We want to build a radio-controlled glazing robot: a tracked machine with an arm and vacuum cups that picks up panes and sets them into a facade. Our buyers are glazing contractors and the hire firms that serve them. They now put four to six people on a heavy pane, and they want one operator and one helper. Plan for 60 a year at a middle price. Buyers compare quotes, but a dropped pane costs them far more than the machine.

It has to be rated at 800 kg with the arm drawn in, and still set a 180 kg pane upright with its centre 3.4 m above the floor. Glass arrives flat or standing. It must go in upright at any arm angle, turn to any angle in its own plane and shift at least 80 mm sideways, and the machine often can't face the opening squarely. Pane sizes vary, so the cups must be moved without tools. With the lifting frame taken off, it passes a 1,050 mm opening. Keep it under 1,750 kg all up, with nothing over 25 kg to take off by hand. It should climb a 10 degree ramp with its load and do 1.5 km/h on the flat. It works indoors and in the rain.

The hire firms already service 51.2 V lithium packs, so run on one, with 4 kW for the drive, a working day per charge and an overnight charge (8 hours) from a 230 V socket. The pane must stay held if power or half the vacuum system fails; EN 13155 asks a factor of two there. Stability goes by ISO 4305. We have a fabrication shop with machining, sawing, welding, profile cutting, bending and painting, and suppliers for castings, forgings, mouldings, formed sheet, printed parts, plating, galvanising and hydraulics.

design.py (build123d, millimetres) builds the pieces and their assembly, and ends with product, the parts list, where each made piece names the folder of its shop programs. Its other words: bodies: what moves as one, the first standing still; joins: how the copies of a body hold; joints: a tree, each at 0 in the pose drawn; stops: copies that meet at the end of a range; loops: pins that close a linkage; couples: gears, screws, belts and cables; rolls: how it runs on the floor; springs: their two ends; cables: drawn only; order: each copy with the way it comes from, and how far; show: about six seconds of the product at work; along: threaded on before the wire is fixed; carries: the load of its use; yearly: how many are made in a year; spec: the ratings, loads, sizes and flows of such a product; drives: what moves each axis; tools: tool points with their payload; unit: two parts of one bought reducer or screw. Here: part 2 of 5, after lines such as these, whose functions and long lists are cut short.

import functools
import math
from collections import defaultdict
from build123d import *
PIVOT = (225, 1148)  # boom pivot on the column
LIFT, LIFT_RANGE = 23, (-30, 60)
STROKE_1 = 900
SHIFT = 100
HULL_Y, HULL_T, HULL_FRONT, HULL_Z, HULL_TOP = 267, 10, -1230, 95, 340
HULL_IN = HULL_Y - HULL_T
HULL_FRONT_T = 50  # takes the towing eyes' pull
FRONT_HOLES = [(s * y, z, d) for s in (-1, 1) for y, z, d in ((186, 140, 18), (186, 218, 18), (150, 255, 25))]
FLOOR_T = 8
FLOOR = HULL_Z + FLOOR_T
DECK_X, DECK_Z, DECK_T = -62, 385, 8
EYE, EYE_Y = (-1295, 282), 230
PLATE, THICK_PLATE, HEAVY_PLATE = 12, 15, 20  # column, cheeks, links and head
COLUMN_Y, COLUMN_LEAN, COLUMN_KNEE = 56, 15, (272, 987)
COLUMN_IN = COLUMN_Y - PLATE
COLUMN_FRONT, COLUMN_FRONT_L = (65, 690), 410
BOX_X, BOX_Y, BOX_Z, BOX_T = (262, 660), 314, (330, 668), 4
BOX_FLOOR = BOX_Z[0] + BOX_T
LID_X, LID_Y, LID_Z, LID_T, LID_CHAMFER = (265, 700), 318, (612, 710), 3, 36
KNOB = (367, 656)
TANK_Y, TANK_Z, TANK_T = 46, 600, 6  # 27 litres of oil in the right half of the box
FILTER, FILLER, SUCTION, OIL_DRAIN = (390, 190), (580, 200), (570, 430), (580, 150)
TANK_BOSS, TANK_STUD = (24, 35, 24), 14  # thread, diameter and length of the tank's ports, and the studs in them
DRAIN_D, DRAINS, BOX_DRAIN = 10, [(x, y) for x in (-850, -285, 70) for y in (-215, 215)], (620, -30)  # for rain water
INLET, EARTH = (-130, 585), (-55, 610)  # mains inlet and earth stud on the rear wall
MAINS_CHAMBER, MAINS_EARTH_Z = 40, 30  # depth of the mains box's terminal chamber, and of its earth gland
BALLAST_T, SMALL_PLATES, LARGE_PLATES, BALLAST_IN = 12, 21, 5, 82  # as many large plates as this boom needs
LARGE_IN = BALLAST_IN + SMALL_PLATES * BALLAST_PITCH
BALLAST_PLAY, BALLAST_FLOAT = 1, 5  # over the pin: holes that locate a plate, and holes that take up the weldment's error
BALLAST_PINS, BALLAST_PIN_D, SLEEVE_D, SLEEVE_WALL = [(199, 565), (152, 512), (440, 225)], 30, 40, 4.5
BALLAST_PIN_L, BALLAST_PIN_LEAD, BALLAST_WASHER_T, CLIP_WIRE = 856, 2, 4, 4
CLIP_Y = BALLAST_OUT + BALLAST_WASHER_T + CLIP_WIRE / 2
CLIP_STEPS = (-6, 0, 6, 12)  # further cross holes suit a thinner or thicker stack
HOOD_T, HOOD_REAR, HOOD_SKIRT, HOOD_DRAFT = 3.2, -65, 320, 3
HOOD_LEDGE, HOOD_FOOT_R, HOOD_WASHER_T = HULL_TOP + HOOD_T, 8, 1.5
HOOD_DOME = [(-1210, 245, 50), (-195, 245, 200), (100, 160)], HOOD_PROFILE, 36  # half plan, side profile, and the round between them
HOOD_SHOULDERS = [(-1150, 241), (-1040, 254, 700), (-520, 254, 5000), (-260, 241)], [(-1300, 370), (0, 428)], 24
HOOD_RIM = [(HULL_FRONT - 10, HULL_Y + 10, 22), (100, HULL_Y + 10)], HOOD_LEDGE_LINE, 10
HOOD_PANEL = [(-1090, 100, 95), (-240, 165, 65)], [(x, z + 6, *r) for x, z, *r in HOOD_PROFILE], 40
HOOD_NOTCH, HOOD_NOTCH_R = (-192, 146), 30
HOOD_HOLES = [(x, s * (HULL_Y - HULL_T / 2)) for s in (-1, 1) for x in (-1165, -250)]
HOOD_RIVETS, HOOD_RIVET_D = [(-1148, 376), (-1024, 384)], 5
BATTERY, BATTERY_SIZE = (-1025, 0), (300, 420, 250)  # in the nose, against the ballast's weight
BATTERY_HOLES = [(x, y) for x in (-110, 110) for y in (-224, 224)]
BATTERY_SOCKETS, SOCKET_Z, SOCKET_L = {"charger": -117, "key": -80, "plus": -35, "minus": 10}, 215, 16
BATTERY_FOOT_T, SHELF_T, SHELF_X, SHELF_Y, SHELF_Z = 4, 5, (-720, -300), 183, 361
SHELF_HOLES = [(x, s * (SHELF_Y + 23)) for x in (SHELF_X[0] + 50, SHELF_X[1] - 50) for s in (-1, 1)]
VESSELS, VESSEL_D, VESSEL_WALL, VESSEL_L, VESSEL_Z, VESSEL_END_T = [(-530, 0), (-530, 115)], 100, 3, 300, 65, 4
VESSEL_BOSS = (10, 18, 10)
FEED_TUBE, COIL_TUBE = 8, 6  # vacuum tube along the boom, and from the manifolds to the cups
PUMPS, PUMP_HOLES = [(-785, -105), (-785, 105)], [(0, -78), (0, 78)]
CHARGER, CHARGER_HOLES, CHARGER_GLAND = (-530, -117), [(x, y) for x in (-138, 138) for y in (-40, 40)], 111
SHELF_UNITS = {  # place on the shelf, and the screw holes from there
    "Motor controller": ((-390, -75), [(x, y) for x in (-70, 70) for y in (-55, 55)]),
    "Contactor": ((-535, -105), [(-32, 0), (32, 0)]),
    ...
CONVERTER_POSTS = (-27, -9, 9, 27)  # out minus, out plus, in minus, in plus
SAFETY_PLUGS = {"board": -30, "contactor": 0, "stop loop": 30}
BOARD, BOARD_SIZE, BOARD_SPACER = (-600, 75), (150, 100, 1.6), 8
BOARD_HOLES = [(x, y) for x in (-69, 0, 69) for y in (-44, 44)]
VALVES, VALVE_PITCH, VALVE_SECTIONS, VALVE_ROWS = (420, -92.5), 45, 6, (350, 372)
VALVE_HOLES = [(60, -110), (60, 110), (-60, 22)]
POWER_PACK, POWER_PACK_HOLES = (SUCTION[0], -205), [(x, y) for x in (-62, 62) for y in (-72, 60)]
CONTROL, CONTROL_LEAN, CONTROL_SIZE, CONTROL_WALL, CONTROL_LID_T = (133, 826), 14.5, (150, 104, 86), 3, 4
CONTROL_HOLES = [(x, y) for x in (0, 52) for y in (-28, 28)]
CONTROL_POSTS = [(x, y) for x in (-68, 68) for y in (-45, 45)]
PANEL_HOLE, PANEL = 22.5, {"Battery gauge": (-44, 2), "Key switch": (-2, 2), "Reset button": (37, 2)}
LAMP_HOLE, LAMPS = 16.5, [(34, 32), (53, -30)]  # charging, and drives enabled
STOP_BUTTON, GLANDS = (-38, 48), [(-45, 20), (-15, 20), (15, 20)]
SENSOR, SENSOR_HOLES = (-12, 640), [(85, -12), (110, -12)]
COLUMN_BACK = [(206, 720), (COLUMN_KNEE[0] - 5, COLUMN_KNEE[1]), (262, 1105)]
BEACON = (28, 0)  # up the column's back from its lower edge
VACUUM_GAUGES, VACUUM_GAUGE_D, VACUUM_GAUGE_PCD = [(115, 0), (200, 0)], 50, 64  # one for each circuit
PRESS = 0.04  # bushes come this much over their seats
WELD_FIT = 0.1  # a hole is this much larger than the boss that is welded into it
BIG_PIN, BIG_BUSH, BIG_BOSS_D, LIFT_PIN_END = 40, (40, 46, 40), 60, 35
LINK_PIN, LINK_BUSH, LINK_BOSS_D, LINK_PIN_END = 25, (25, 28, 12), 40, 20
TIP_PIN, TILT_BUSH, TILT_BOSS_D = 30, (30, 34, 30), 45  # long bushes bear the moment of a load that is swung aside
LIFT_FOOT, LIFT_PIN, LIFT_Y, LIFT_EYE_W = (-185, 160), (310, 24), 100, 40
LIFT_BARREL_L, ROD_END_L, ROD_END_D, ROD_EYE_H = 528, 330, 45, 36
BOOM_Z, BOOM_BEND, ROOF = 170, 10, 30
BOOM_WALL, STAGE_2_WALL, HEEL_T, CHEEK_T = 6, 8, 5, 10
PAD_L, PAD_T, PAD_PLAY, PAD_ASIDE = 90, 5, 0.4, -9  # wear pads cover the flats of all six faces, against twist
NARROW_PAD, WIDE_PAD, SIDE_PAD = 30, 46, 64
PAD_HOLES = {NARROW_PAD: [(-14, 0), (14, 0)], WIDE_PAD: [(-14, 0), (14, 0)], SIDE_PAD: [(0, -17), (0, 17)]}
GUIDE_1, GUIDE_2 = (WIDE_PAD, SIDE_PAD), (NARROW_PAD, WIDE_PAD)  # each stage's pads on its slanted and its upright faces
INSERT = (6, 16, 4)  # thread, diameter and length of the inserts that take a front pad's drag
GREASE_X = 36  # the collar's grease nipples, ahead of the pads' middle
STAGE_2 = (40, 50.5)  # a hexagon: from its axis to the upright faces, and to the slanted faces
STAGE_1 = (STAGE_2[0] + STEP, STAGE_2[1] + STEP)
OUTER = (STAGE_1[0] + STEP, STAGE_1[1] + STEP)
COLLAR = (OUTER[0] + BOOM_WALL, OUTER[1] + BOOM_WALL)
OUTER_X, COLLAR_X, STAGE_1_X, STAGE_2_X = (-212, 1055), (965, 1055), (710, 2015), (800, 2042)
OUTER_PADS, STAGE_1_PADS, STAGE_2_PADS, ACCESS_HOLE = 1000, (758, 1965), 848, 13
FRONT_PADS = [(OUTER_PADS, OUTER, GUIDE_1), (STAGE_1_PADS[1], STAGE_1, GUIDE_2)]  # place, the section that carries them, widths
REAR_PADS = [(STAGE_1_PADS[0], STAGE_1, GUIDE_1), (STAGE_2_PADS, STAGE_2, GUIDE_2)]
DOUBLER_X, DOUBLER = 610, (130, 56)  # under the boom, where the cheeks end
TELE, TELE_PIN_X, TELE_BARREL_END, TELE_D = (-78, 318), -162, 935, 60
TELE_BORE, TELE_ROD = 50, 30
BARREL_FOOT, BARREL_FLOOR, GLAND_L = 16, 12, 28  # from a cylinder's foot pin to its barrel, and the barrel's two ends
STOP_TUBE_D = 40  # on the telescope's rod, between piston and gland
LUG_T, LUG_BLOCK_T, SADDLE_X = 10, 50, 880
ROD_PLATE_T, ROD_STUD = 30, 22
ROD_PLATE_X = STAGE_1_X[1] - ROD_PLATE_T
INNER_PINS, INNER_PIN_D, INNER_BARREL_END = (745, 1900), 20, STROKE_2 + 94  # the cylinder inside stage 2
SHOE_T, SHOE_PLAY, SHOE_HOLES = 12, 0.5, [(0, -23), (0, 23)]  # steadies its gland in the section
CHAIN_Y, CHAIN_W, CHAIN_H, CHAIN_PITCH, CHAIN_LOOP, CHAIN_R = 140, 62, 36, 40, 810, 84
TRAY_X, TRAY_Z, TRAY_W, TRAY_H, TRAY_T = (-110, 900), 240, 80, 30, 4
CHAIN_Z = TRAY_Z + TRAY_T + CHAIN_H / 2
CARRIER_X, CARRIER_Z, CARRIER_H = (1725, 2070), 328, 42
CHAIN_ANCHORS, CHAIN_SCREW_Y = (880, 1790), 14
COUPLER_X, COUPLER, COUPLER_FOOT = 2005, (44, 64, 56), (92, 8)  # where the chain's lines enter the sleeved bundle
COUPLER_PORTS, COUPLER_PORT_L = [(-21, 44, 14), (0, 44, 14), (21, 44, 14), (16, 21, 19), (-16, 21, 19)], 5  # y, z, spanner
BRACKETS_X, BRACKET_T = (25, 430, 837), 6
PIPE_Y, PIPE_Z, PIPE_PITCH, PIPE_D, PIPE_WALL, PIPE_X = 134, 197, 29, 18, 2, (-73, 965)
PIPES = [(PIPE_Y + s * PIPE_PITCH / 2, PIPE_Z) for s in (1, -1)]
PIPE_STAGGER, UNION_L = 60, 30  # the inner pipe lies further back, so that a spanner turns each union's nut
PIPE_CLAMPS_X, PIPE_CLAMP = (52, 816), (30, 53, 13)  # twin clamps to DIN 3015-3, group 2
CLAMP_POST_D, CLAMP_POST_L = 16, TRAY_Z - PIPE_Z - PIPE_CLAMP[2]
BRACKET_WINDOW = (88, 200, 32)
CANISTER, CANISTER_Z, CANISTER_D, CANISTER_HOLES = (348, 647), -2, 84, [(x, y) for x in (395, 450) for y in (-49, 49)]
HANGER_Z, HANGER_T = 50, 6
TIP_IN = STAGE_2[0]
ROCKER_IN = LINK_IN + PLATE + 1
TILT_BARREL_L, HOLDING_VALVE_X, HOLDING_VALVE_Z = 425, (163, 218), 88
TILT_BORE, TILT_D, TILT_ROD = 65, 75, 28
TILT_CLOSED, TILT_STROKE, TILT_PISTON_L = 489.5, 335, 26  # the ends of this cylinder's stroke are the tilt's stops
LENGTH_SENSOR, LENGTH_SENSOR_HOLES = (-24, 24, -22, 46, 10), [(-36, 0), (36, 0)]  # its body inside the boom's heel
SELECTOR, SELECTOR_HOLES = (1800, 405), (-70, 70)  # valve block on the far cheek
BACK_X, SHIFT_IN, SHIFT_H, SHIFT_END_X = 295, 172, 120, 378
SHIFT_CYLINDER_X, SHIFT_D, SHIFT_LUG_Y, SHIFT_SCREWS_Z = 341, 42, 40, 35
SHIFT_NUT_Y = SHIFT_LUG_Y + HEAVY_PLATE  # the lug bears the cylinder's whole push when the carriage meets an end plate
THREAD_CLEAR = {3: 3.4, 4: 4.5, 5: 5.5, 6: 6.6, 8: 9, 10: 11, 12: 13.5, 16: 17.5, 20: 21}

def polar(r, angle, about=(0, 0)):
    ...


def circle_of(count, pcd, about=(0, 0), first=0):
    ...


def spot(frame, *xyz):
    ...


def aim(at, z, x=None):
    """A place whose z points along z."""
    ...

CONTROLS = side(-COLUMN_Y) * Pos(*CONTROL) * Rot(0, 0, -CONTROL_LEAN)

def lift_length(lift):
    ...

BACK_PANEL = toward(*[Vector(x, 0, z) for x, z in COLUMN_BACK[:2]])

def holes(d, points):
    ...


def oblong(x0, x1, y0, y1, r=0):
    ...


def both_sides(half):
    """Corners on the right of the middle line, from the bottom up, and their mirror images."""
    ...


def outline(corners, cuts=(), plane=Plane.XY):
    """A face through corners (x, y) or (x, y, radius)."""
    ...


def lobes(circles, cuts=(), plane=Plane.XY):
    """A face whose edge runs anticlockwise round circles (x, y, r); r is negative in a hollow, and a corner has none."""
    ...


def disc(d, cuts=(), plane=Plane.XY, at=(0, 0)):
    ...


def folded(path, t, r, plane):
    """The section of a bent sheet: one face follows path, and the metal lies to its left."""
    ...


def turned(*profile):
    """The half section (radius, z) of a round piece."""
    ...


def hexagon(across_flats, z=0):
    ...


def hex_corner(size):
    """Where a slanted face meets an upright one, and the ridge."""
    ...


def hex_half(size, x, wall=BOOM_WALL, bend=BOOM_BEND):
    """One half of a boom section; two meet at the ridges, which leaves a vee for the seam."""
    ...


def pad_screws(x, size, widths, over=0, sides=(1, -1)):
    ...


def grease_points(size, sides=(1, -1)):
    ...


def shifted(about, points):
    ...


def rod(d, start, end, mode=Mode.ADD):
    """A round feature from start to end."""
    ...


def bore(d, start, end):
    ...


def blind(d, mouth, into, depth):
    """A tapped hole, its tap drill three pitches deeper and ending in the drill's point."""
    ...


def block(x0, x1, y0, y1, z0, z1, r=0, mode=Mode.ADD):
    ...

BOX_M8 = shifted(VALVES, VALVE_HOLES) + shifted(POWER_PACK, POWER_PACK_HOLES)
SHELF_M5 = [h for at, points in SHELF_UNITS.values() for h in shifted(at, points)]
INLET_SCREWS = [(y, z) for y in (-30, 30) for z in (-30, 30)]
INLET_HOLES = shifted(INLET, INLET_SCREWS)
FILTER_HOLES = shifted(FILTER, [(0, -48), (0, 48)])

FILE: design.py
def make_hull_front():
    with BuildPart() as plate:
        extrude(outline(oblong(-HULL_IN, HULL_IN, HULL_Z, HULL_TOP), FRONT_HOLES), HULL_FRONT_T)
    return plate.part


def make_towing_eye():
    with BuildPart() as plate:
        extrude(lobes([
            (*EYE, 35), (HULL_FRONT - 30, 205, 25), (HULL_FRONT, 165), (HULL_FRONT, 285), (HULL_FRONT - 14, 305, -12),
        ], [(*EYE, 30)]), PLATE)
    return plate.part


def make_hull_rib():
    with BuildPart() as plate:
        extrude(outline(oblong(COLUMN_Y, HULL_IN, FLOOR, 255), [(160, 180, 90, 60)]), HULL_T)
    return plate.part


def make_deck():
    """The small ballast plates stand on it."""
    with BuildPart() as plate:
        extrude(outline(oblong(DECK_X, BOX_X[0], COLUMN_Y, round(LARGE_IN - BALLAST_T / 4))), DECK_T)
    return plate.part


def on_column(x, y):
    point = spot(CONTROLS, x, y, 0)
    return point.X, point.Z


def make_column_side():
    """One plate takes both the boom pivot and the foot of the lift cylinders."""
    deck = DECK_Z + DECK_T
    edge = [
        (-262, FLOOR), (75, FLOOR), (160, deck - 20, -20), (BOX_X[0], deck), (BOX_X[0], 630), (258, 712, -48),
        (COLUMN_KNEE[0] - 20, COLUMN_KNEE[1], 20), (*PIVOT, 42), (-118, 330, -75), (*LIFT_FOOT, 56),
    ]
    cuts = [(*PIVOT, BIG_BOSS_D + WELD_FIT), (*LIFT_FOOT, BIG_BOSS_D + WELD_FIT), *holes(SLEEVE_D + WELD_FIT, BALLAST_PINS[:2])]
    cuts += holes(5, [on_column(*h) for h in CONTROL_HOLES] + shifted(SENSOR, SENSOR_HOLES))
    with BuildPart() as plate:
        extrude(lobes(edge, cuts), PLATE)
    return plate.part


def make_column_front():
    with BuildPart() as plate:
        extrude(outline(oblong(0, COLUMN_FRONT_L, -COLUMN_IN, COLUMN_IN)), FLOOR_T)
    return plate.part


def make_column_back():
    gauge_screws = [at for gauge in VACUUM_GAUGES for at in circle_of(3, VACUUM_GAUGE_PCD, gauge)]
    with BuildPart() as plate:
        extrude(folded(COLUMN_BACK, FLOOR_T, 20, Plane.XZ), COLUMN_IN, both=True)
        for x, y, d in [(*BEACON, PANEL_HOLE), *holes(VACUUM_GAUGE_D + 1, VACUUM_GAUGES), *holes(4, gauge_screws)]:
            bore(d, spot(BACK_PANEL, x, y, 0), spot(BACK_PANEL, x, y, -FLOOR_T))
    return plate.part


def sleeve_body(half):
    with BuildPart() as tube:
        extrude(disc(SLEEVE_D, [(0, 0, SLEEVE_D - 2 * SLEEVE_WALL)]), half, both=True)
    return tube.part


def make_upper_sleeve():
    return sleeve_body(BALLAST_IN)


def make_lower_sleeve():
    return sleeve_body(LARGE_IN)


def make_rear_box():
    with BuildPart() as box:
        path = [(-BOX_Y, BOX_Z[1]), (-BOX_Y, BOX_Z[0]), (BOX_Y, BOX_Z[0]), (BOX_Y, BOX_Z[1])]
        extrude(folded(path, BOX_T, 5, Plane.YZ.offset(BOX_X[0])), BOX_X[1] - BOX_X[0])
        bore(THREAD_CLEAR[8], (KNOB[0], -BOX_Y, KNOB[1]), (KNOB[0], BOX_Y, KNOB[1]))
        for x, y, d in [*holes(THREAD_CLEAR[8], BOX_M8), (*BOX_DRAIN, DRAIN_D), (*OIL_DRAIN, TANK_BOSS[1] + WELD_FIT)]:
            bore(d, (x, y, BOX_Z[0]), (x, y, BOX_FLOOR))
    return box.part


def box_wall(cuts):
    y, top = BOX_Y - BOX_T, LID_Z[1] - LID_T
    return outline(both_sides([(y, BOX_FLOOR, 5), (y, top - LID_CHAMFER + 2), (y - LID_CHAMFER + 2, top)]), cuts)


def make_box_front():
    with BuildPart() as plate:
        extrude(box_wall([oblong(-252, 38, BOX_FLOOR + 6, DECK_Z - 3, 8)]), BOX_T)
    return plate.part


def make_box_back():
    vents = [(-170, z, 200, 10) for z in range(380, 520, 24)]
    with BuildPart() as plate:
        extrude(box_wall([(*INLET, 30), *holes(THREAD_CLEAR[5], INLET_HOLES), *vents]), BOX_T)
    return plate.part


def make_tank_wall():
    with BuildPart() as plate:
        extrude(outline(oblong(BOX_X[0] + BOX_T, BOX_X[1] - BOX_T, BOX_FLOOR, TANK_Z), [(*SUCTION, TANK_BOSS[1] + WELD_FIT)]), TANK_T)
    return plate.part


def make_tank_top():
    with BuildPart() as plate:
        extrude(outline(
            oblong(BOX_X[0] + BOX_T, BOX_X[1] - BOX_T, TANK_Y, BOX_Y - BOX_T),
            [(*FILTER, 62), (*FILLER, TANK_BOSS[1] + WELD_FIT), *holes(6, FILTER_HOLES)],
        ), TANK_T)
    return plate.part


def tapped_boss(thread, d, length):
    """Tapped through, and chamfered at the far end."""
    with BuildPart() as boss:
        revolve(turned((thread / 2, 0), (d / 2, 0), (d / 2, length - 1), (d / 2 - 1, length), (thread / 2, length)))
    return boss.part


def make_tank_boss():
    return tapped_boss(*TANK_BOSS)


def make_drain_plug():
    with BuildPart() as plug:
        revolve(turned((0, -TANK_STUD), (12, -TANK_STUD), (12, 0), (15, 0), (15, 5, 1), (0, 5)))
        extrude(hexagon(12, 5), -8, mode=Mode.SUBTRACT)
    return plug.part


def make_lid():
    right = [(LID_Y, LID_Z[0]), (LID_Y, LID_Z[1] - LID_CHAMFER), (LID_Y - LID_CHAMFER, LID_Z[1])]
    with BuildPart() as lid:
        extrude(folded(both_sides(right), LID_T, LID_T, Plane.YZ.offset(LID_X[0])), LID_X[1] - LID_X[0])
        for s in (-1, 1):  # the sides end at the box, and the top runs on as a grip
            notch = [
                (BOX_X[1] + 2, LID_Z[0]), (LID_X[1], LID_Z[0]), (LID_X[1], LID_Z[1] - LID_CHAMFER - 8),
                (BOX_X[1] + 2, LID_Z[1] - LID_CHAMFER - 22),
            ]
            extrude(outline(notch, plane=Plane.XZ.offset(s * LID_Y)), LID_T, both=True, mode=Mode.SUBTRACT)
        bore(THREAD_CLEAR[8], (KNOB[0], -LID_Y, KNOB[1]), (KNOB[0], LID_Y, KNOB[1]))
    return lid.part


def make_star_knob():
    with BuildPart() as knob:
        extrude(disc(58, holes(18, circle_of(7, 66)), Plane.XY.offset(14)), 16)
        fillet(knob.edges().group_by(Axis.Z)[-1], 2)
        rod(22, (0, 0, 0), (0, 0, 14))
        rod(8, (0, 0, 0), (0, 0, -16))
    return knob.part


def creases(part, angle):
    """The edges above the skirt and ahead of the tool's rear wall at which two faces meet at more than angle."""
    normals = defaultdict(list)
    for face in part.faces():
        for edge in face.edges():
            normals[edge].append(face.normal_at(edge @ 0.5))
    return [
        edge
        for edge, (a, b) in normals.items() if a.get_angle(b) > angle and edge.bounding_box().min.Z > HOOD_SKIRT and edge.bounding_box().min.X < 0
    ]


def hood_mass(half_plan, profile, r, inset):
    """Drafted walls through a plan at the ledge's height, a top that follows a side profile, and a round between them."""
    plan = outline([*[(x, -y, *radius) for x, y, *radius in half_plan], *reversed(half_plan)])
    top = outline([*profile, (profile[-1][0], 200), (profile[0][0], 200)], plane=Plane.XZ)
    low, high = HOOD_SKIRT - 40, max(corner[1] for corner in profile) + 10
    spread = (HOOD_LEDGE - low) * math.tan(math.radians(HOOD_DRAFT))
    with BuildPart() as mass:
        extrude(Pos(0, 0, low) * offset(plan, spread - inset, kind=Kind.INTERSECTION, mode=Mode.PRIVATE), high - low, taper=HOOD_DRAFT)
        extrude(offset(top, -inset, kind=Kind.INTERSECTION, mode=Mode.PRIVATE), BOX_Y, both=True, mode=Mode.INTERSECT)
        fillet(creases(mass.part, 20), r - inset)
    return mass.part


@functools.cache
def hood_body(inset, rear=HOOD_REAR, bottom=HOOD_SKIRT):
    """The hood's outside, or with an inset of one wall its inside: dome, shoulders, rim and raised panel."""
    with BuildPart() as hood:
        add([hood_mass(*shape, inset) for shape in (HOOD_DOME, HOOD_SHOULDERS, HOOD_RIM)])
        fillet(creases(hood.part, 70), HOOD_FOOT_R + inset)
        add(hood_mass(*HOOD_PANEL, inset))
        block(HULL_FRONT - 50, rear, -BOX_Y, BOX_Y, bottom, BOX_Z[1], mode=Mode.INTERSECT)
    return hood.part


def hood_rivets():
    """Places on the dome's drafted flanks, z outward."""
    flank, lean = HOOD_DOME[0][0][1], math.tan(math.radians(HOOD_DRAFT))
    return [aim((x, s * (flank - lean * (z - HOOD_LEDGE)), z), (0, s, lean), (1, 0, 0)) for s in (-1, 1) for x, z in HOOD_RIVETS]


def make_hood():
    with BuildPart() as hood:
        add(hood_body(0))
        add(hood_body(HOOD_T, HOOD_REAR + 10, HOOD_SKIRT - 10), mode=Mode.SUBTRACT)
        block(HOOD_NOTCH[0], 0, -HOOD_NOTCH[1], HOOD_NOTCH[1], 500, 640, HOOD_NOTCH_R, Mode.SUBTRACT)
        for x, y in HOOD_HOLES:
            bore(6, (x, y, HULL_TOP - 1), (x, y, HOOD_LEDGE + 1))
        with Locations(*hood_rivets()):
            Hole(HOOD_RIVET_D / 2, 2 * HOOD_T)
    return hood.part


def make_hood_rivet():
    """Its split shank springs open behind the wall."""
    r, barb = HOOD_RIVET_D / 2 - 0.05, -HOOD_T - 0.3
    with BuildPart() as rivet:
        revolve(turned((0, -8), (r - 0.5, -8), (r + 0.45, barb - 0.5), (r + 0.45, barb), (r, barb), (r, 0), (5, 0), (5, 2, 1.5), (0, 2)))
        block(-0.9, 0.9, -5, 5, -8, 0, mode=Mode.SUBTRACT)
    return rivet.part


# ================================================================ ballast
def make_large_ballast():
    """Hangs on the lower pin; a slot on the top pin keeps it from turning, and the third pin has room all round."""
    edge = [(-55, 398, 6), (160, 372, 520), (423, 188, 12), (470, 188, 12), (660, 277, 12), (682, 634, 8), (11, 616, 8), (-55, 455, 20)]
    top, middle, lower = BALLAST_PINS
    close, wide = BALLAST_PIN_D + BALLAST_PLAY, BALLAST_PIN_D + BALLAST_FLOAT
    slant = math.degrees(math.atan2(top[1] - lower[1], top[0] - lower[0]))
    with BuildPart() as plate:
        extrude(outline(edge, [(*top, wide, close, slant), (*middle, wide), (*lower, close), (393, 590, 130, 30)]), BALLAST_T)
    return plate.part


def make_small_ballast():
    edge = [(-52, DECK_Z + DECK_T, 6), (254, DECK_Z + DECK_T, 6), (254, 706, 8), (43, 699, 8)]
    with BuildPart() as plate:
        extrude(outline(edge, [*holes(BALLAST_PIN_D + BALLAST_FLOAT, BALLAST_PINS[:2]), (144, 668, 125, 30)]), BALLAST_T)
    return plate.part


def make_ballast_pin():
    with BuildPart() as pin:
        extrude(disc(BALLAST_PIN_D), BALLAST_PIN_L / 2, both=True)
        chamfer(pin.edges().filter_by(GeomType.CIRCLE), BALLAST_PIN_LEAD)
        for k, step in enumerate(CLIP_STEPS, 1):
            x, y = polar(BALLAST_PIN_D, 90 * k)
            for z in (-CLIP_Y - step, CLIP_Y + step):
                bore(CLIP_WIRE + 0.5, (-x, -y, z), (x, y, z))
    return pin.part


# ================================================================ power, vacuum and controls
def foot(length, width, t, d, points):
    """The base plate of a bought unit, with its screw holes."""
    extrude(outline(oblong(-length / 2, length / 2, -width / 2, width / 2, 5), holes(THREAD_CLEAR[d], points)), t)


def posts(d, z0, z1, points):
    for x, y in points:
        rod(d, (x, y, z0), (x, y, z1))


def make_battery():
    length, width, high = BATTERY_SIZE
    with BuildPart() as battery:
        foot(length - 30, width + 54, BATTERY_FOOT_T, 8, BATTERY_HOLES)
        block(-length / 2, length / 2, -width / 2, width / 2, 0, high, 10)
        for y in BATTERY_SOCKETS.values():
            rod(24, (length / 2, y, SOCKET_Z), (length / 2 + SOCKET_L, y, SOCKET_Z))
    return battery.part


def make_shelf():
    right = [(SHELF_Y + 38, FLOOR + SHELF_T), (SHELF_Y, FLOOR + SHELF_T), (SHELF_Y, SHELF_Z)]
    with BuildPart() as shelf:
        extrude(folded(both_sides(right), SHELF_T, SHELF_T, Plane.YZ.offset(SHELF_X[0])), SHELF_X[1] - SHELF_X[0])
        for x, y in SHELF_HOLES:
            bore(THREAD_CLEAR[6], (x, y, FLOOR), (x, y, FLOOR + SHELF_T))
        for x, y, d in holes(5, SHELF_M5) + holes(3, shifted(BOARD, BOARD_HOLES)):
            bore(d, (x, y, SHELF_Z - SHELF_T), (x, y, SHELF_Z))
    return shelf.part


def make_motor_controller():
    with BuildPart() as unit:
        foot(160, 130, 5, 5, SHELF_UNITS["Motor controller"][1])
        block(-60, 60, -62, 62, 5, 52, 8)
        posts(16, 52, 62, [(-42, -30), (-42, 0), (42, -45), (42, -20), (42, 5)])
        block(-20, 20, 34, 54, 52, 62, 3)
    return unit.part


def make_contactor():
    with BuildPart() as unit:
        foot(78, 36, 5, 5, SHELF_UNITS["Contactor"][1])
        rod(48, (0, 0, 5), (0, 0, 52))
        posts(14, 52, 62, [(-13, 0), (13, 0)])
    return unit.part


def make_fuse_holder():
    with BuildPart() as unit:
        foot(100, 32, 5, 5, SHELF_UNITS["Main fuse"][1])
        block(-34, 34, -15, 15, 5, 26, 4)
        posts(14, 26, 36, [(-24, 0), (24, 0)])
    return unit.part


def make_converter():
    with BuildPart() as unit:
        foot(126, 80, 5, 5, SHELF_UNITS["Converter"][1])
        block(-46, 46, -40, 40, 5, 36, 3)
        for y in range(-32, 33, 8):
            block(-46, 20, y - 1, y + 1, 36, 48)
        posts(10, 36, 46, [(34, y) for y in CONVERTER_POSTS])
    return unit.part


def make_valve_driver():
    with BuildPart() as unit:
        foot(150, 100, 5, 5, SHELF_UNITS["Valve driver"][1])
        block(-58, 58, -50, 50, 5, 45, 8)
        for y in (-36, -12, 12, 36):
            rod(18, (58, y, 30), (62, y, 30))
        rod(18, (-58, 25, 30), (-62, 25, 30))
        posts(14, 45, 49, [(20, y) for y in (-36, -12, 12, 36)])
    return unit.part


def make_safety_relay():
    with BuildPart() as unit:
        foot(126, 32, 5, 5, SHELF_UNITS["Safety relay"][1])
        block(-46, 46, -12, 12, 5, 80, 2)
        for x in SAFETY_PLUGS.values():
            block(x - 11, x + 11, -7, 7, 80, 90)
    return unit.part


def make_relay_board():
    w, h = BOARD_SIZE[0] / 2, BOARD_SIZE[1] / 2
    with BuildPart() as board:
        extrude(outline(oblong(-w, w, -h, h), holes(3.2, BOARD_HOLES)), BOARD_SIZE[2])
    return board.part


def make_charger():
    with BuildPart() as unit:
        foot(296, 116, 5, 6, CHARGER_HOLES)
        block(-126, 126, -58, 58, 5, 62, 4)
        for y in range(-50, 51, 10):
            block(-95, 95, y - 1.5, y + 1.5, 62, 82)
        posts(18, 62, 74, [(-CHARGER_GLAND, 0), (CHARGER_GLAND, 0)])
    return unit.part


def make_vacuum_pump():
    with BuildPart() as unit:
        foot(70, 176, 5, 6, PUMP_HOLES)
        block(-24, 24, -55, 55, 5, 20)
        rod(66, (0, -66, 46), (0, 10, 46))
        block(-36, 36, 10, 66, 12, 104, 8)
        posts(12, 104, 118, [(18, 38), (-18, 38)])
        posts(12, 70, 88, [(0, -45)])
    return unit.part


def make_vessel_tube():
    with BuildPart() as tube:
        extrude(disc(VESSEL_D, [(0, 0, VESSEL_D - 2 * VESSEL_WALL)]), VESSEL_L / 2, both=True)
    return tube.part


def make_vessel_end():
    with BuildPart() as end:
        extrude(folded([(0, VESSEL_Z + 55), (0, 0), (42, 0)], VESSEL_END_T, 5, Plane.YZ), 55, both=True)
        bore(VESSEL_BOSS[1] + WELD_FIT, (0, 0, VESSEL_Z), (0, VESSEL_END_T, VESSEL_Z))
        for x in (-38, 38):
            bore(THREAD_CLEAR[6], (x, 28, 0), (x, 28, VESSEL_END_T))
    return end.part


def make_vessel_boss():
    return tapped_boss(*VESSEL_BOSS)


def make_push_fitting(tube):
    with BuildPart() as fitting:
        extrude(hexagon(tube + 6), 7)
        rod(tube + 5, (0, 0, 7), (0, 0, 18))
        rod(10, (0, 0, 0), (0, 0, -7))
        bore(tube - 2, (0, 0, -7), (0, 0, 18))
    return fitting.part


def make_vacuum_valve():
    """Grip and release valve on its M10 x 1 nipple; its switch and its gauge port sense the cups' side."""
    with BuildPart() as unit:
        rod(10, (0, 0, 0), (0, 0, -7))
        extrude(hexagon(17), 8)
        block(-18, 18, -18, 18, 8, 48, 3)
        rod(14, (9, 18, 28), (9, 36, 28))
        rod(12, (-10, 18, 28), (-10, 36, 28))
        rod(COIL_TUBE + 5, (0, 0, 48), (0, 0, 60))
        bore(5, (0, 0, -7), (0, 0, 31))
        bore(5, (0, 0, 28), (9, 12, 28))
        bore(5, (9, 10, 28), (9, 36, 28))
    return unit.part


VALVE_Y = [VALVES[1] + (k - (VALVE_SECTIONS - 1) / 2) * VALVE_PITCH for k in range(VALVE_SECTIONS)]  # left track, right track, lift, inlet, head, stage 1


def make_valve_bank():
    with BuildPart() as bank:
        for k, y in enumerate(VALVE_Y):
            y -= VALVES[1]
            block(-50, 50, y - VALVE_PITCH / 2, y + VALVE_PITCH / 2, 0, 84, 3)
            posts(34, 84, 136 if k != 3 else 100, [(-26, y), (26, y)])
            for z in VALVE_ROWS if k != 3 else ():
                rod(19, (-50, y, z - BOX_FLOOR), (-66, y, z - BOX_FLOOR))
        for x, y in VALVE_HOLES:
            block(x - 11, x + 11, y - 12, y + 12, 0, 8, 2)
            bore(THREAD_CLEAR[8], (x, y, 0), (x, y, 8))
    return bank.part


def make_power_pack():
    """Motor, bell housing and gear pump on one foot."""
    z = SUCTION[1] - BOX_FLOOR
    with BuildPart() as pack:
        foot(146, 166, 8, 8, POWER_PACK_HOLES)
        block(-35, 35, -70, 70, 8, 40)
        rod(104, (0, -98, z), (0, 130, z))
        for y in (-40, 75):
            rod(150, (0, y - 8, z), (0, y + 22, z))
        rod(140, (0, -45, z), (0, 50, z))
        block(-42, 42, 130, 200, z - 45, z + 45, 10)
        block(-32, 32, -60, 10, z + 50, z + 96, 5)
        posts(22, z + 45, z + 60, [(0, 165)])
    return pack.part


def make_suction_strainer():
    with BuildPart() as fitting:
        extrude(hexagon(32), 10)
        rod(26, (0, 0, 10), (0, 0, 26))
        rod(24, (0, 0, 0), (0, 0, -TANK_STUD))
        rod(21, (0, 0, -TANK_STUD), (0, 0, -90))
        bore(16, (0, 0, -90), (0, 0, 26))
    return fitting.part


def make_return_filter():
    with BuildPart() as unit:
        extrude(lobes([(0, -48, 11), (0, 0, 40), (0, 48, 11), (0, 0, 40)], holes(THREAD_CLEAR[6], [(0, -48), (0, 48)])), 8)
        rod(72, (0, 0, 8), (0, 0, 62))
        rod(60, (0, 0, 0), (0, 0, -150))
        rod(26, (0, 0, 36), (0, -42, 36))
    return unit.part


def make_filler_cap():
    with BuildPart() as cap:
        revolve(turned((0, -TANK_STUD), (12, -TANK_STUD), (12, 0), (17, 0), (17, 14), (26, 14), (26, 44, 6), (0, 44)))
    return cap.part


def make_mains_inlet():
    """IEC 60309 inlet, 16 A, with its cap."""
    with BuildPart() as inlet:
        foot(76, 76, 5, 5, INLET_SCREWS)
        revolve(turned((0, 5), (25, 5), (25, 14), (28, 14), (28, 36, 4), (0, 36)))
    return inlet.part


def make_mains_box():
    """Covers the inlet's terminals; the breaker's lever is under the flap on top."""
    with BuildPart() as unit:
        block(-45, 45, -42, 42, 0, 60, 6)
        block(-20, 20, 42, 48, 10, 50, 2)
        rod(18, (0, 10, 60), (0, 10, 76))
        rod(12, (-45, 0, MAINS_EARTH_Z), (-55, 0, MAINS_EARTH_Z))
        bore(48, (0, 0, 0), (0, 0, MAINS_CHAMBER))
        bore(4.5, (0, 0, MAINS_EARTH_Z), (-55, 0, MAINS_EARTH_Z))
        for at in INLET_SCREWS:
            bore(5, (*at, 0), (*at, 10))
    return unit.part


def make_earth_stud():
    with BuildPart() as stud:
        rod(10, (0, 0, 0), (0, 0, 3))
        rod(6, (0, 0, 3), (0, 0, 12))
    return stud.part


def make_control_box():
    w, h, deep = CONTROL_SIZE[0] / 2, CONTROL_SIZE[1] / 2, CONTROL_SIZE[2]
    with BuildPart() as box:
        block(-w, w, -h, h, 0, deep, 7)
        block(CONTROL_WALL - w, w - CONTROL_WALL, CONTROL_WALL - h, h - CONTROL_WALL, CONTROL_WALL, deep, 4, Mode.SUBTRACT)
        posts(11, 0, deep, CONTROL_POSTS)
        for x, y in CONTROL_POSTS:
            bore(2.8, (x, y, deep - 14), (x, y, deep))
        for x, y in CONTROL_HOLES:
            bore(THREAD_CLEAR[5], (x, y, 0), (x, y, CONTROL_WALL))
        bore(PANEL_HOLE, (STOP_BUTTON[0], h, STOP_BUTTON[1]), (STOP_BUTTON[0], h - CONTROL_WALL, STOP_BUTTON[1]))
        for x, z in GLANDS:
            bore(16.5, (x, -h, z), (x, CONTROL_WALL - h, z))
    return box.part


def make_control_lid():
    w, h = CONTROL_SIZE[0] / 2, CONTROL_SIZE[1] / 2
    cuts = holes(4, CONTROL_POSTS) + holes(PANEL_HOLE, PANEL.values()) + holes(LAMP_HOLE, LAMPS)
    with BuildPart() as lid:
        extrude(outline(oblong(-w, w, -h, h, 7), cuts), CONTROL_LID_T)
        chamfer(lid.faces().sort_by(Axis.Z)[-1].outer_wire().edges(), 1.5)
    return lid.part


def panel_stem():
    """The M22 stem and contact block of a device for a 22.5 mm panel hole."""
    rod(22, (0, 0, 0), (0, 0, -14))
    rod(19, (0, 0, -14), (0, 0, -28))


def make_stop_button():
    with BuildPart() as button:
        panel_stem()
        revolve(turned((0, 0), (15, 0), (15, 9), (9, 9), (9, 17), (20, 17), (20, 27, 6), (0, 29)))
    return button.part


def make_battery_gauge():
    with BuildPart() as gauge:
        panel_stem()
        revolve(turned((0, 0), (23, 0), (23, 10, 3), (18, 10), (18, 8), (0, 8)))
    return gauge.part


def make_key_switch():
    with BuildPart() as switch:
        panel_stem()
        revolve(turned((0, 0), (14, 0), (14, 8, 2), (0, 8)))
        block(-1.5, 1.5, -10, 10, 8, 26, 1)
    return switch.part


def make_reset_button():
    with BuildPart() as button:
        panel_stem()
        revolve(turned((0, 0), (14, 0), (14, 8, 2), (10, 8), (10, 11, 1), (0, 11)))
    return button.part


def make_panel_lamp():
    with BuildPart() as lamp:
        revolve(turned((0, -24), (6, -24), (6, -12), (8, -12), (8, 0), (10, 0), (10, 3, 1), (6, 3), (6, 5, 1.5), (0, 5)))
    return lamp.part


def make_beacon():
    with BuildPart() as beacon:
        panel_stem()
        revolve(turned((0, 0), (25, 0), (25, 7), (23, 7), (22, 24, 12), (0, 24)))
    return beacon.part


def make_vacuum_gauge():
    """Front flange, bezel, a tick for each 0.1 bar, and the pointer."""
    r = VACUUM_GAUGE_D / 2
    with BuildPart() as gauge:
        extrude(disc(VACUUM_GAUGE_PCD + 10, holes(THREAD_CLEAR[4], circle_of(3, VACUUM_GAUGE_PCD))), 3)
        revolve(turned((0, -40), (5.5, -40), (5.5, -24), (r, -24), (r, 7, 1), (r - 3, 7), (r - 3, 4), (0, 4)))
        with Locations((0, 0, 4)), PolarLocations(r - 7, 11, -135, 270, endpoint=True):
            Box(5, 1, 0.6, mode=Mode.SUBTRACT)
        extrude(lobes([(0, 0, 2.5), (*polar(r - 10, 135), 0.5)], plane=Plane.XY.offset(4)), 1)
    return gauge.part


def make_gland():
    with BuildPart() as gland:
        extrude(hexagon(19), 3.5)
        revolve(turned((0, -8), (8, -8), (8, 3.5), (7.6, 3.5), (7.6, 5.5), (10.6, 5.5), (10.6, 19), (7.6, 25), (0, 25)))
        bore(9, (0, 0, -8), (0, 0, 25))
    return gland.part


def make_receiver():
    with BuildPart() as unit:
        extrude(outline(oblong(-14, 72, -70, 70, 8), holes(THREAD_CLEAR[5], CONTROL_HOLES)), 3)
        block(8, 44, -68, 68, 3, 22, 4)
        block(-14, 72, -20, 20, 3, 22, 4)
        block(-14, 72, -20, 68, 22, 58, 6)
        for x, y in CONTROL_HOLES:
            bore(12, (x, y, 3), (x, y, 58))
        rod(8, (26, 68, 40), (26, 150, 40))
    return unit.part

def make_draw_wire_sensor():
    with BuildPart() as unit:
        extrude(outline(oblong(-18, 122, -26, 2, 6), holes(THREAD_CLEAR[5], SENSOR_HOLES)), 3)
        block(-18, 20, -26, 26, 0, 20, 8)
        rod(10, (-6, 26, 10), (-6, 48, 10))
    return unit.part


def make_length_sensor():
    """Its flange closes the window in the boom's heel, and its drum reaches inside."""
    y0, y1, z0, z1, r = LENGTH_SENSOR
    with BuildPart() as unit:
        extrude(outline(oblong(y0 - 20, y1 + 20, z0 - 6, z1 + 6, r), holes(THREAD_CLEAR[5], LENGTH_SENSOR_HOLES)), 3)
        block(y0, y1, z0, z1, -36, 0, r)
        block(-8, 8, z0 - 6, z0 + 18, 3, 14, 3)
    return unit.part


# ================================================================ cylinders
def barrel(bore_d, d, rod_d, start, end, gland=GLAND_L):
    """A closed barrel along x, with its gland at the end."""
    rod(d, (start, 0, 0), (end, 0, 0))
    bore(bore_d + 0.1, (start + BARREL_FLOOR, 0, 0), (end - gland, 0, 0))
    bore(rod_d + 0.1, (end - gland, 0, 0), (end, 0, 0))


def eye(d, pin, x, y0, y1):
    rod(d, (x, y0, 0), (x, y1, 0))
    bore(pin, (x, y0, 0), (x, y1, 0))


def make_lift_barrel():
    """63 bore; its counterbalance valve and pressure transducer sit by the gland, and a pipe leads down to the ports."""
    with BuildPart() as cylinder:
        barrel(63, 73, 40, 34, LIFT_BARREL_L, 16)
        block(18, 36, -LIFT_EYE_W / 2, LIFT_EYE_W / 2, -22, 22)
        eye(58, LIFT_PIN_END, 0, -LIFT_EYE_W / 2, LIFT_EYE_W / 2)
        block(440, 500, -16, 16, 32, 62, 3)
        block(160, 215, -16, 16, 32, 54, 3)
        rod(10, (215, 0, 44), (440, 0, 44))
        rod(12, (405, 0, 55.5), (440, 0, 55.5))
    return cylinder.part


def make_lift_rod():
    """Drawn from the upper pin: the M24 end screws into the rod end."""
    piston = 47 - lift_length(LIFT_RANGE[0])
    with BuildPart() as ram:
        rod(24, (-ROD_END_L, 0, 0), (36 - ROD_END_L, 0, 0))
        rod(40, (piston, 0, 0), (-ROD_END_L, 0, 0))
        rod(63, (piston, 0, 0), (piston + 28, 0, 0))
    return ram.part


def make_rod_end():
    length, r = ROD_END_L - ROD_EYE_H, ROD_END_D / 2
    with BuildPart() as bar:
        revolve(turned((0, 0), (r - 1, 0), (r, 1), (r, length - 5), (r - 5, length), (0, length)))
        blind(24, (0, 0, 0), (0, 0, 1), 42)
    return bar.part


def make_rod_eye():
    with BuildPart() as plate:
        extrude(lobes([(0, 0, 29), (-ROD_EYE_H, 23), (-ROD_EYE_H, -23)], [(0, 0, LIFT_PIN_END)]), LIFT_EYE_W)
    return plate.part


def make_telescope_barrel():
    """On top of the boom, with its holding valve at the foot and a pipe to the rod side."""
    with BuildPart() as cylinder:
        barrel(TELE_BORE, TELE_D, TELE_ROD, TELE_PIN_X + BARREL_FOOT, TELE_BARREL_END)
        eye(42, LINK_PIN, TELE_PIN_X, -OUTER[0] - LUG_BLOCK_T + 0.5 - TELE[0], OUTER[0] - 0.5 - TELE[0])
        block(-125, -25, -15, 15, 26, 56, 3)
        posts(20, 56, 76, [(-108, 0)])
        rod(10, (-25, 0, 42), (520, 0, 42))
        rod(18, (-25, 0, 42), (15, 0, 42))
        rod(20, (520, 0, 26), (520, 0, 50))
    return cylinder.part


def make_telescope_rod():
    """The piston meets the barrel's floor when stage 1 is in, and the stop tube meets the gland when it is out."""
    piston = TELE_PIN_X + BARREL_FOOT + BARREL_FLOOR + STROKE_1
    with BuildPart() as ram:
        rod(TELE_ROD, (piston, 0, 0), (ROD_PLATE_X, 0, 0))
        rod(TELE_BORE, (piston, 0, 0), (piston + 30, 0, 0))
        rod(STOP_TUBE_D, (piston, 0, 0), (TELE_BARREL_END - GLAND_L, 0, 0))
        rod(38, (ROD_PLATE_X - 130, 0, 0), (ROD_PLATE_X, 0, 0))
        rod(16, (ROD_PLATE_X, 0, 0), (STAGE_1_X[1] + ROD_STUD, 0, 0))
    return ram.part


def make_inner_barrel():
    """Inside stage 2 with its foot forward; x runs from the foot pin to the rear."""
    with BuildPart() as cylinder:
        barrel(TELE_BORE, TELE_D, TELE_ROD, 12, INNER_BARREL_END)
        eye(36, INNER_PIN_D + 0.1, 0, STAGE_2_WALL + 0.5 - STAGE_2[0], STAGE_2[0] - STAGE_2_WALL - 0.5)
        block(-34, 14, -16, 16, 13, 32, 3)
        for y, z in SHOE_HOLES:
            bore(5, (INNER_BARREL_END, y, z), (INNER_BARREL_END - 12, y, z))
    return cylinder.part


def make_inner_rod():
    """Its eye is narrow enough to pass between the front pads of stage 1."""
    length = INNER_PINS[1] - INNER_PINS[0]
    with BuildPart() as ram:
        rod(TELE_BORE, (26, 0, 0), (56, 0, 0))
        rod(TELE_ROD, (26, 0, 0), (length - 11, 0, 0))
        eye(40, INNER_PIN_D, length, 0.5 - STAGE_2[0], STAGE_2[0] - 0.5)
    return ram.part


def make_barrel_shoe():
    """Slips sideways over the rod. Held by it, the extended cylinder buckles at 135 kN, four times its peak push."""
    size = [half - STAGE_2_WALL - SHOE_PLAY for half in STAGE_2]
    corner, ridge = hex_corner(size)
    gap = TELE_ROD / 2 + 1
    edge = both_sides([(0, -ridge, 20), (size[0], -corner, BOOM_BEND), (size[0], corner, BOOM_BEND), (0, ridge, 20)])
    with BuildPart() as shoe:
        extrude(outline(edge, [(0, 0, 2 * gap), oblong(0, STAGE_2[0], -gap, gap), *holes(THREAD_CLEAR[5], SHOE_HOLES)]), SHOE_T)
    return shoe.part


def make_tilt_barrel():
    gland = TILT_BARREL_L - BARREL_FOOT - BARREL_FLOOR - TILT_PISTON_L - TILT_STROKE
    with BuildPart() as cylinder:
        barrel(TILT_BORE, TILT_D, TILT_ROD, BARREL_FOOT, TILT_BARREL_L, gland)
        eye(50, TIP_PIN, 0, 0.5 - TIP_IN, TIP_IN - 0.5)
        block(HOLDING_VALVE_X[0] - 14, HOLDING_VALVE_X[1] + 14, -12, 12, 34, 48, 4)
        rod(10, (40, 0, 43.5), (HOLDING_VALVE_X[0] - 14, 0, 43.5))
        rod(10, (HOLDING_VALVE_X[1] + 14, 0, 43.5), (365, 0, 43.5))
        for x in (40, 365):
            rod(18, (x, 0, 34), (x, 0, 52))
        for x in HOLDING_VALVE_X:
            bore(6, (x, 0, 35), (x, 0, 48))
    return cylinder.part


def make_tilt_rod():
    piston = BARREL_FOOT + BARREL_FLOOR - TILT_CLOSED
    with BuildPart() as ram:
        rod(TILT_BORE, (piston, 0, 0), (piston + TILT_PISTON_L, 0, 0))
        rod(TILT_ROD, (piston, 0, 0), (-15, 0, 0))
        eye(48, LINK_PIN, 0, 0.5 - ROCKER_IN, ROCKER_IN - 0.5)
    return ram.part


def make_holding_valve():
    a, b = HOLDING_VALVE_X
    with BuildPart() as valve:
        block(a - 22, b + 22, -15, 15, HOLDING_VALVE_Z, HOLDING_VALVE_Z + 30, 4)
        posts(12, 48, HOLDING_VALVE_Z, [(a, 0), (b, 0)])
        rod(20, (a - 50, 0, HOLDING_VALVE_Z + 15), (b + 50, 0, HOLDING_VALVE_Z + 15))
        rod(8, (a - 78, 0, HOLDING_VALVE_Z + 15), (b + 78, 0, HOLDING_VALVE_Z + 15))
        for x in (a, b):
            bore(THREAD_CLEAR[6], (x, 0, 48), (x, 0, HOLDING_VALVE_Z + 30))
    return valve.part


def make_selector_block():
    """Four solenoids send the head's oil to one function at a time; stage 2, shift and rotation each have a relief cartridge."""
    with BuildPart() as unit:
        extrude(outline(oblong(-85, 85, -28, 28, 4), holes(THREAD_CLEAR[6], [(x, 0) for x in SELECTOR_HOLES])), 40)
        posts(28, 40, 78, [(x, 0) for x in (-45, -15, 15, 45)])
        for x in (-60, 0, 60):
            extrude(aim((x, 28, 20), (0, 1, 0), (1, 0, 0)) * hexagon(19), 16)
            rod(10, (x, 44, 20), (x, 56, 20))
    return unit.part


def make_shift_barrel():
    """32 bore; x runs across the head to the left, and the flange bears on the outside of the right end plate."""
    flange, gland = -SHIFT_IN - PLATE, SHIFT_LUG_Y - SHIFT - 6
    with BuildPart() as cylinder:
        extrude(lobes(
            [(0, -SHIFT_SCREWS_Z, 11), (0, 0, 27), (0, SHIFT_SCREWS_Z, 11), (0, 0, 27)],
            holes(THREAD_CLEAR[8], [(0, -SHIFT_SCREWS_Z), (0, SHIFT_SCREWS_Z)]), Plane.YZ.offset(flange),
        ), -10)
        barrel(32, SHIFT_D, 20, gland - 2 * SHIFT - 66, gland, 24)
        block(gland - 2 * SHIFT - 62, gland - 2 * SHIFT - 12, -13, 13, 17, 40, 3)
    return cylinder.part


def make_shift_ram():
    piston = SHIFT_LUG_Y - 2 * SHIFT - 57
    with BuildPart() as ram:
        rod(32, (piston, 0, 0), (piston + 24, 0, 0))
        rod(20, (piston, 0, 0), (SHIFT_LUG_Y, 0, 0))
        rod(12, (SHIFT_LUG_Y, 0, 0), (SHIFT_NUT_Y + 16, 0, 0))
    return ram.part


# ================================================================ boom
def make_outer_half():
    with BuildPart() as half:
        extrude(hex_half(OUTER, OUTER_X[0]), OUTER_X[1] - OUTER_X[0])
        with Locations(*pad_screws(*FRONT_PADS[0], sides=(1,)), *grease_points(OUTER, (1,))):
            Hole(THREAD_CLEAR[6] / 2, 2 * BOOM_WALL)
    return half.part


def make_collar_half():
    with BuildPart() as half:
        extrude(hex_half(COLLAR, COLLAR_X[0], bend=BOOM_BEND + BOOM_WALL), COLLAR_X[1] - COLLAR_X[0])
        with Locations(*pad_screws(OUTER_PADS, COLLAR, GUIDE_1, sides=(1,))):
            Hole(THREAD_CLEAR[6] / 2, 2 * BOOM_WALL)
        with Locations(*grease_points(COLLAR, (1,))):
            Hole(3, 2 * BOOM_WALL)
    return half.part


def make_stage_1_half():
    with BuildPart() as half:
        extrude(hex_half(STAGE_1, STAGE_1_X[0]), STAGE_1_X[1] - STAGE_1_X[0])
        access = (STAGE_2_PADS, STAGE_1, GUIDE_2)  # these holes admit stage 2's pad screws
        for pads, d in ((REAR_PADS[0], 5), (access, ACCESS_HOLE), (FRONT_PADS[1], THREAD_CLEAR[6])):
            with Locations(*pad_screws(*pads, sides=(1,))):
                Hole(d / 2, 2 * BOOM_WALL)
        bore(INNER_PIN_D, (INNER_PINS[0], 0, 0), (INNER_PINS[0], STAGE_1[0], 0))
    return half.part


def make_stage_2_half():
    with BuildPart() as half:
        extrude(hex_half(STAGE_2, STAGE_2_X[0], STAGE_2_WALL), STAGE_2_X[1] - STAGE_2_X[0])
        with Locations(*pad_screws(*REAR_PADS[1], sides=(1,))):
            Hole(2.5, 2 * STAGE_2_WALL)
        bore(INNER_PIN_D, (INNER_PINS[1], 0, 0), (INNER_PINS[1], STAGE_2[0], 0))
    return half.part


def pad_outline(width, cuts=()):
    return outline(oblong(-PAD_L / 2, PAD_L / 2, -width / 2, width / 2, 4), cuts)


def front_pad(width, *grease_hole):
    with BuildPart() as pad:
        extrude(pad_outline(width, [*holes(INSERT[1], PAD_HOLES[width]), *grease_hole]), PAD_T)
    return pad.part


def make_front_pad():
    return front_pad(NARROW_PAD)


def make_wide_front_pad():
    return front_pad(WIDE_PAD, (GREASE_X, 0, THREAD_CLEAR[6]))


def make_side_front_pad():
    return front_pad(SIDE_PAD)


def make_pad_insert():
    """Pressed into a front pad, 1 mm under its face; the screw draws it against the boom's wall."""
    return tapped_boss(INSERT[0], INSERT[1] + 2 * PRESS, INSERT[2])


def rear_pad(width):
    """The screw heads lie 1 mm under its face."""
    with BuildPart() as pad:
        extrude(pad_outline(width), PAD_T)
        with Locations(*[(x, y, PAD_T) for x, y in PAD_HOLES[width]]):
            CounterSinkHole(THREAD_CLEAR[5] / 2, 6.6, counter_sink_angle=90)
    return pad.part


def make_rear_pad():
    return rear_pad(NARROW_PAD)


def make_wide_rear_pad():
    return rear_pad(WIDE_PAD)


def make_side_rear_pad():
    return rear_pad(SIDE_PAD)


def make_boom_doubler():
    length, width = DOUBLER
    with BuildPart() as plate:
        extrude(outline(oblong(-length / 2, length / 2, -width / 2, width / 2, 12)), BOOM_WALL)
    return plate.part


def make_heel_plate():
    """Closes the boom's rear end, in which stage 1 would otherwise shear a finger."""
    corner, ridge = hex_corner((OUTER[0] - 2, OUTER[1] - 2))
    y0, y1, z0, z1, r = LENGTH_SENSOR
    edge = both_sides([(0, -ridge, 6), (OUTER[0] - 2, -corner, BOOM_BEND + 4), (OUTER[0] - 2, corner, BOOM_BEND + 4), (0, ridge, 6)])
    with BuildPart() as plate:
        extrude(outline(edge, [oblong(y0 - 1, y1 + 1, z0 - 1, z1 + 1, r), *holes(5, LENGTH_SENSOR_HOLES), (0, -58, DRAIN_D)]), HEEL_T)
    return plate.part


def make_boom_cheek():
    edge = [(0, 0, 48), (300, 0, 48), (378, -12, -28), (590, 94, 10), (590, 150, 10), (30, 150, 10)]
    with BuildPart() as plate:
        extrude(lobes(edge, [(0, 0, BIG_PIN), (*LIFT_PIN, BIG_BOSS_D + WELD_FIT)]), CHEEK_T)
    return plate.part


def make_cylinder_lug():
    with BuildPart() as plate:
        extrude(lobes(
            [(OUTER_X[0] + 10, 150, 8), (-75, 150, 8), (TELE_PIN_X, TELE[1], 34), (OUTER_X[0] + 10, 235, 8)], [(TELE_PIN_X, TELE[1], LINK_PIN)],
        ), LUG_T)
    return plate.part


def make_lug_block():
    with BuildPart() as plate:
        extrude(outline(oblong(OUTER_X[0] + 10, -98, 148, 204, 6)), LUG_BLOCK_T)
    return plate.part


def roof_line(s, y):
    """A point on the outer boom's roof, y from its middle on side s."""
    return s * y, BOOM_Z + hex_corner(OUTER)[1] - y * math.tan(math.radians(ROOF))


def make_cylinder_saddle():
    with BuildPart() as plate:
        extrude(lobes([
            (-OUTER[0], 175), roof_line(-1, OUTER[0]), roof_line(-1, 14), (*TELE, TELE_D / 2 + 12), (-OUTER[0] - 16, 185, 8),
        ], [(*TELE, TELE_D + 0.5)]), LUG_T)
    return plate.part


def make_tray():
    a, b = CHAIN_Y - TRAY_W / 2, CHAIN_Y + TRAY_W / 2
    with BuildPart() as tray:
        extrude(folded(
            [(a, TRAY_Z + TRAY_H), (a, TRAY_Z), (b, TRAY_Z), (b, TRAY_Z + TRAY_H)], TRAY_T, TRAY_T, Plane.YZ.offset(TRAY_X[0]),
        ), TRAY_X[1] - TRAY_X[0])
        for y in (CHAIN_Y - CHAIN_SCREW_Y, CHAIN_Y + CHAIN_SCREW_Y):
            bore(4, (CHAIN_ANCHORS[0], y, TRAY_Z), (CHAIN_ANCHORS[0], y, TRAY_Z + TRAY_T))
    return tray.part


def make_tray_bracket():
    """Carries the tray, the two pipes and, in its window, the vacuum tubes and the head's cable."""
    edge = [
        (OUTER[0], 166), (140, 176, 20), (CHAIN_Y + 30, 182, 12), (CHAIN_Y + 30, 222, 12), (CHAIN_Y + 24, TRAY_Z), (80, TRAY_Z, 10),
        (OUTER[0], 208),
    ]
    with BuildPart() as plate:
        extrude(outline(edge, [*holes(PIPE_D + 1, PIPES), BRACKET_WINDOW]), BRACKET_T)
    return plate.part


def make_pipe():
    with BuildPart() as pipe:
        extrude(disc(PIPE_D, [(0, 0, PIPE_D - 2 * PIPE_WALL)]), PIPE_X[1] - PIPE_X[0])
    return pipe.part


def make_grommet():
    """Its small tapered lip is pushed through a bracket's window."""
    hole = BRACKET_WINDOW[2] / 2
    lips = [(hole - 1, -4), (hole + 0.8, 0), (hole, 0), (hole, BRACKET_T), (hole + 3, BRACKET_T), (hole + 3, BRACKET_T + 3)]
    with BuildPart() as grommet:
        revolve(turned((hole - 4, -4), *lips, (hole - 4, BRACKET_T + 3)))
    return grommet.part


def make_clamp_post():
    """Welded under the tray, for a pipe clamp's screw."""
    return tapped_boss(8, CLAMP_POST_D, CLAMP_POST_L)


def make_pipe_clamp():
    """One half of a twin clamp; the screw draws the halves onto the pipes."""
    length, width, high = PIPE_CLAMP
    with BuildPart() as half:
        block(-length / 2, length / 2, -width / 2, width / 2, 0.5, high, 3)
        for y in (-PIPE_PITCH / 2, PIPE_PITCH / 2):
            bore(PIPE_D, (-length, y, 0), (length, y, 0))
        bore(THREAD_CLEAR[8], (0, 0, 0), (0, 0, high))
    return half.part


def make_pipe_union():
    """ISO 8434-1 cutting-ring union, 18L with M26 x 1.5; its nut grips the pipe's last 20 mm."""
    with BuildPart() as union:
        extrude(hexagon(32, -20), 18)
        rod(26, (0, 0, -2), (0, 0, 6))
        extrude(hexagon(27, 6), 10)
        rod(22, (0, 0, 16), (0, 0, UNION_L))
        bore(PIPE_D, (0, 0, -20), (0, 0, 0))
        bore(10, (0, 0, 0), (0, 0, UNION_L))
    return union.part


def make_canister_hanger():
    with BuildPart() as plate:
        extrude(outline(oblong(CANISTER_HOLES[0][0] - 20, CANISTER_HOLES[-1][0] + 20, -OUTER[0], OUTER[0]), holes(6, CANISTER_HOLES)), HANGER_T)
    return plate.part


def make_canister():
    """Holds the manual, under a ribbed screw cap."""
    with BuildPart() as tube:
        rod(CANISTER_D, (CANISTER[0], 0, CANISTER_Z), (CANISTER[1] - 40, 0, CANISTER_Z))
        rod(CANISTER_D + 12, (CANISTER[1] - 112, 0, CANISTER_Z), (CANISTER[1] - 92, 0, CANISTER_Z))
        extrude(disc(
            CANISTER_D + 8, holes(8, circle_of(16, CANISTER_D + 12, (0, CANISTER_Z))), Plane.YZ.offset(CANISTER[1] - 80), (0, CANISTER_Z),
        ), 80)
        for x, y in CANISTER_HOLES[::2]:
            block(x - 9, x + 9, -30, 30, CANISTER_Z + 24, HANGER_Z - 6)
            extrude(outline(oblong(x - 9, x + 9, y - 7, 7 - y, 3), holes(THREAD_CLEAR[6], [(x, y), (x, -y)]), Plane.XY.offset(HANGER_Z)), -6)
        bore(CANISTER_D - 6, (CANISTER[0] + 3, 0, CANISTER_Z), (CANISTER[1] - 3, 0, CANISTER_Z))
    return tube.part


def make_rod_plate():
    """Straddles the mouth of stage 1, open below for the head: one ear takes the telescope rod, the other the chain carrier."""
    size, bend = (STAGE_1[0] + WELD_FIT / 2, STAGE_1[1] + WELD_FIT / 2), BOOM_BEND + BOOM_WALL
    corner, ridge = hex_corner(size)
    window = both_sides([(size[0], 0), (size[0], BOOM_Z + corner, bend), (0, BOOM_Z + ridge)])
    foot = BOOM_Z - corner + 10
    edge = [
        (-size[0] - 14, foot + 8, 8), (size[0] + 14, foot + 8, 8), (CHAIN_Y + 28, CARRIER_Z - 40, 5), (CHAIN_Y + 33, CARRIER_Z),
        (CHAIN_Y - 33, CARRIER_Z), (66, 314, -28), (-12, 314, -28), (*TELE, 24), (-70, 262, 26),
    ]
    with BuildPart() as plate:
        extrude(lobes(edge, [window, (*TELE, THREAD_CLEAR[16])]), ROD_PLATE_T)
    return plate.part


def make_chain_carrier():
    a, b = CHAIN_Y - TRAY_W / 2, CHAIN_Y + TRAY_W / 2
    with BuildPart() as carrier:
        path = [(a, CARRIER_Z + CARRIER_H), (a, CARRIER_Z), (b, CARRIER_Z), (b, CARRIER_Z + CARRIER_H)]
        extrude(folded(path, TRAY_T, TRAY_T, Plane.YZ.offset(CARRIER_X[0])), CARRIER_X[1] - CARRIER_X[0])
        for y in (CHAIN_Y - CHAIN_SCREW_Y, CHAIN_Y + CHAIN_SCREW_Y):
            bore(4, (CHAIN_ANCHORS[1], y, CARRIER_Z), (CHAIN_ANCHORS[1], y, CARRIER_Z + TRAY_T))
        for x in (COUPLER_X - SHIFT_SCREWS_Z, COUPLER_X + SHIFT_SCREWS_Z):
            bore(THREAD_CLEAR[8], (x, CHAIN_Y, CARRIER_Z), (x, CHAIN_Y, CARRIER_Z + TRAY_T))
    return carrier.part


def make_coupler():
    """The cable and the two vacuum tubes enter in the upper row, and the two oil hoses in the lower."""
    length, width, high = COUPLER
    with BuildPart() as unit:
        foot(COUPLER_FOOT[0], width, COUPLER_FOOT[1], 8, [(-SHIFT_SCREWS_Z, 0), (SHIFT_SCREWS_Z, 0)])
        block(-length / 2, length / 2, -width / 2, width / 2, 0, high, 2)
        for y, z, spanner in COUPLER_PORTS:
            extrude(aim((-length / 2, y, z), (-1, 0, 0), (0, 0, 1)) * hexagon(spanner), COUPLER_PORT_L)
    return unit.part


CHAIN_END_Z = CARRIER_Z + TRAY_T + CHAIN_H / 2
CHAIN_TOP = CHAIN_Z + 2 * CHAIN_R
CHAIN_RUN = [
    (CHAIN_LOOP, CHAIN_TOP), (1120, CHAIN_TOP - 18), (1500, CHAIN_END_Z + 18), (1690, CHAIN_END_Z), (CHAIN_ANCHORS[1] - 30, CHAIN_END_Z),
]
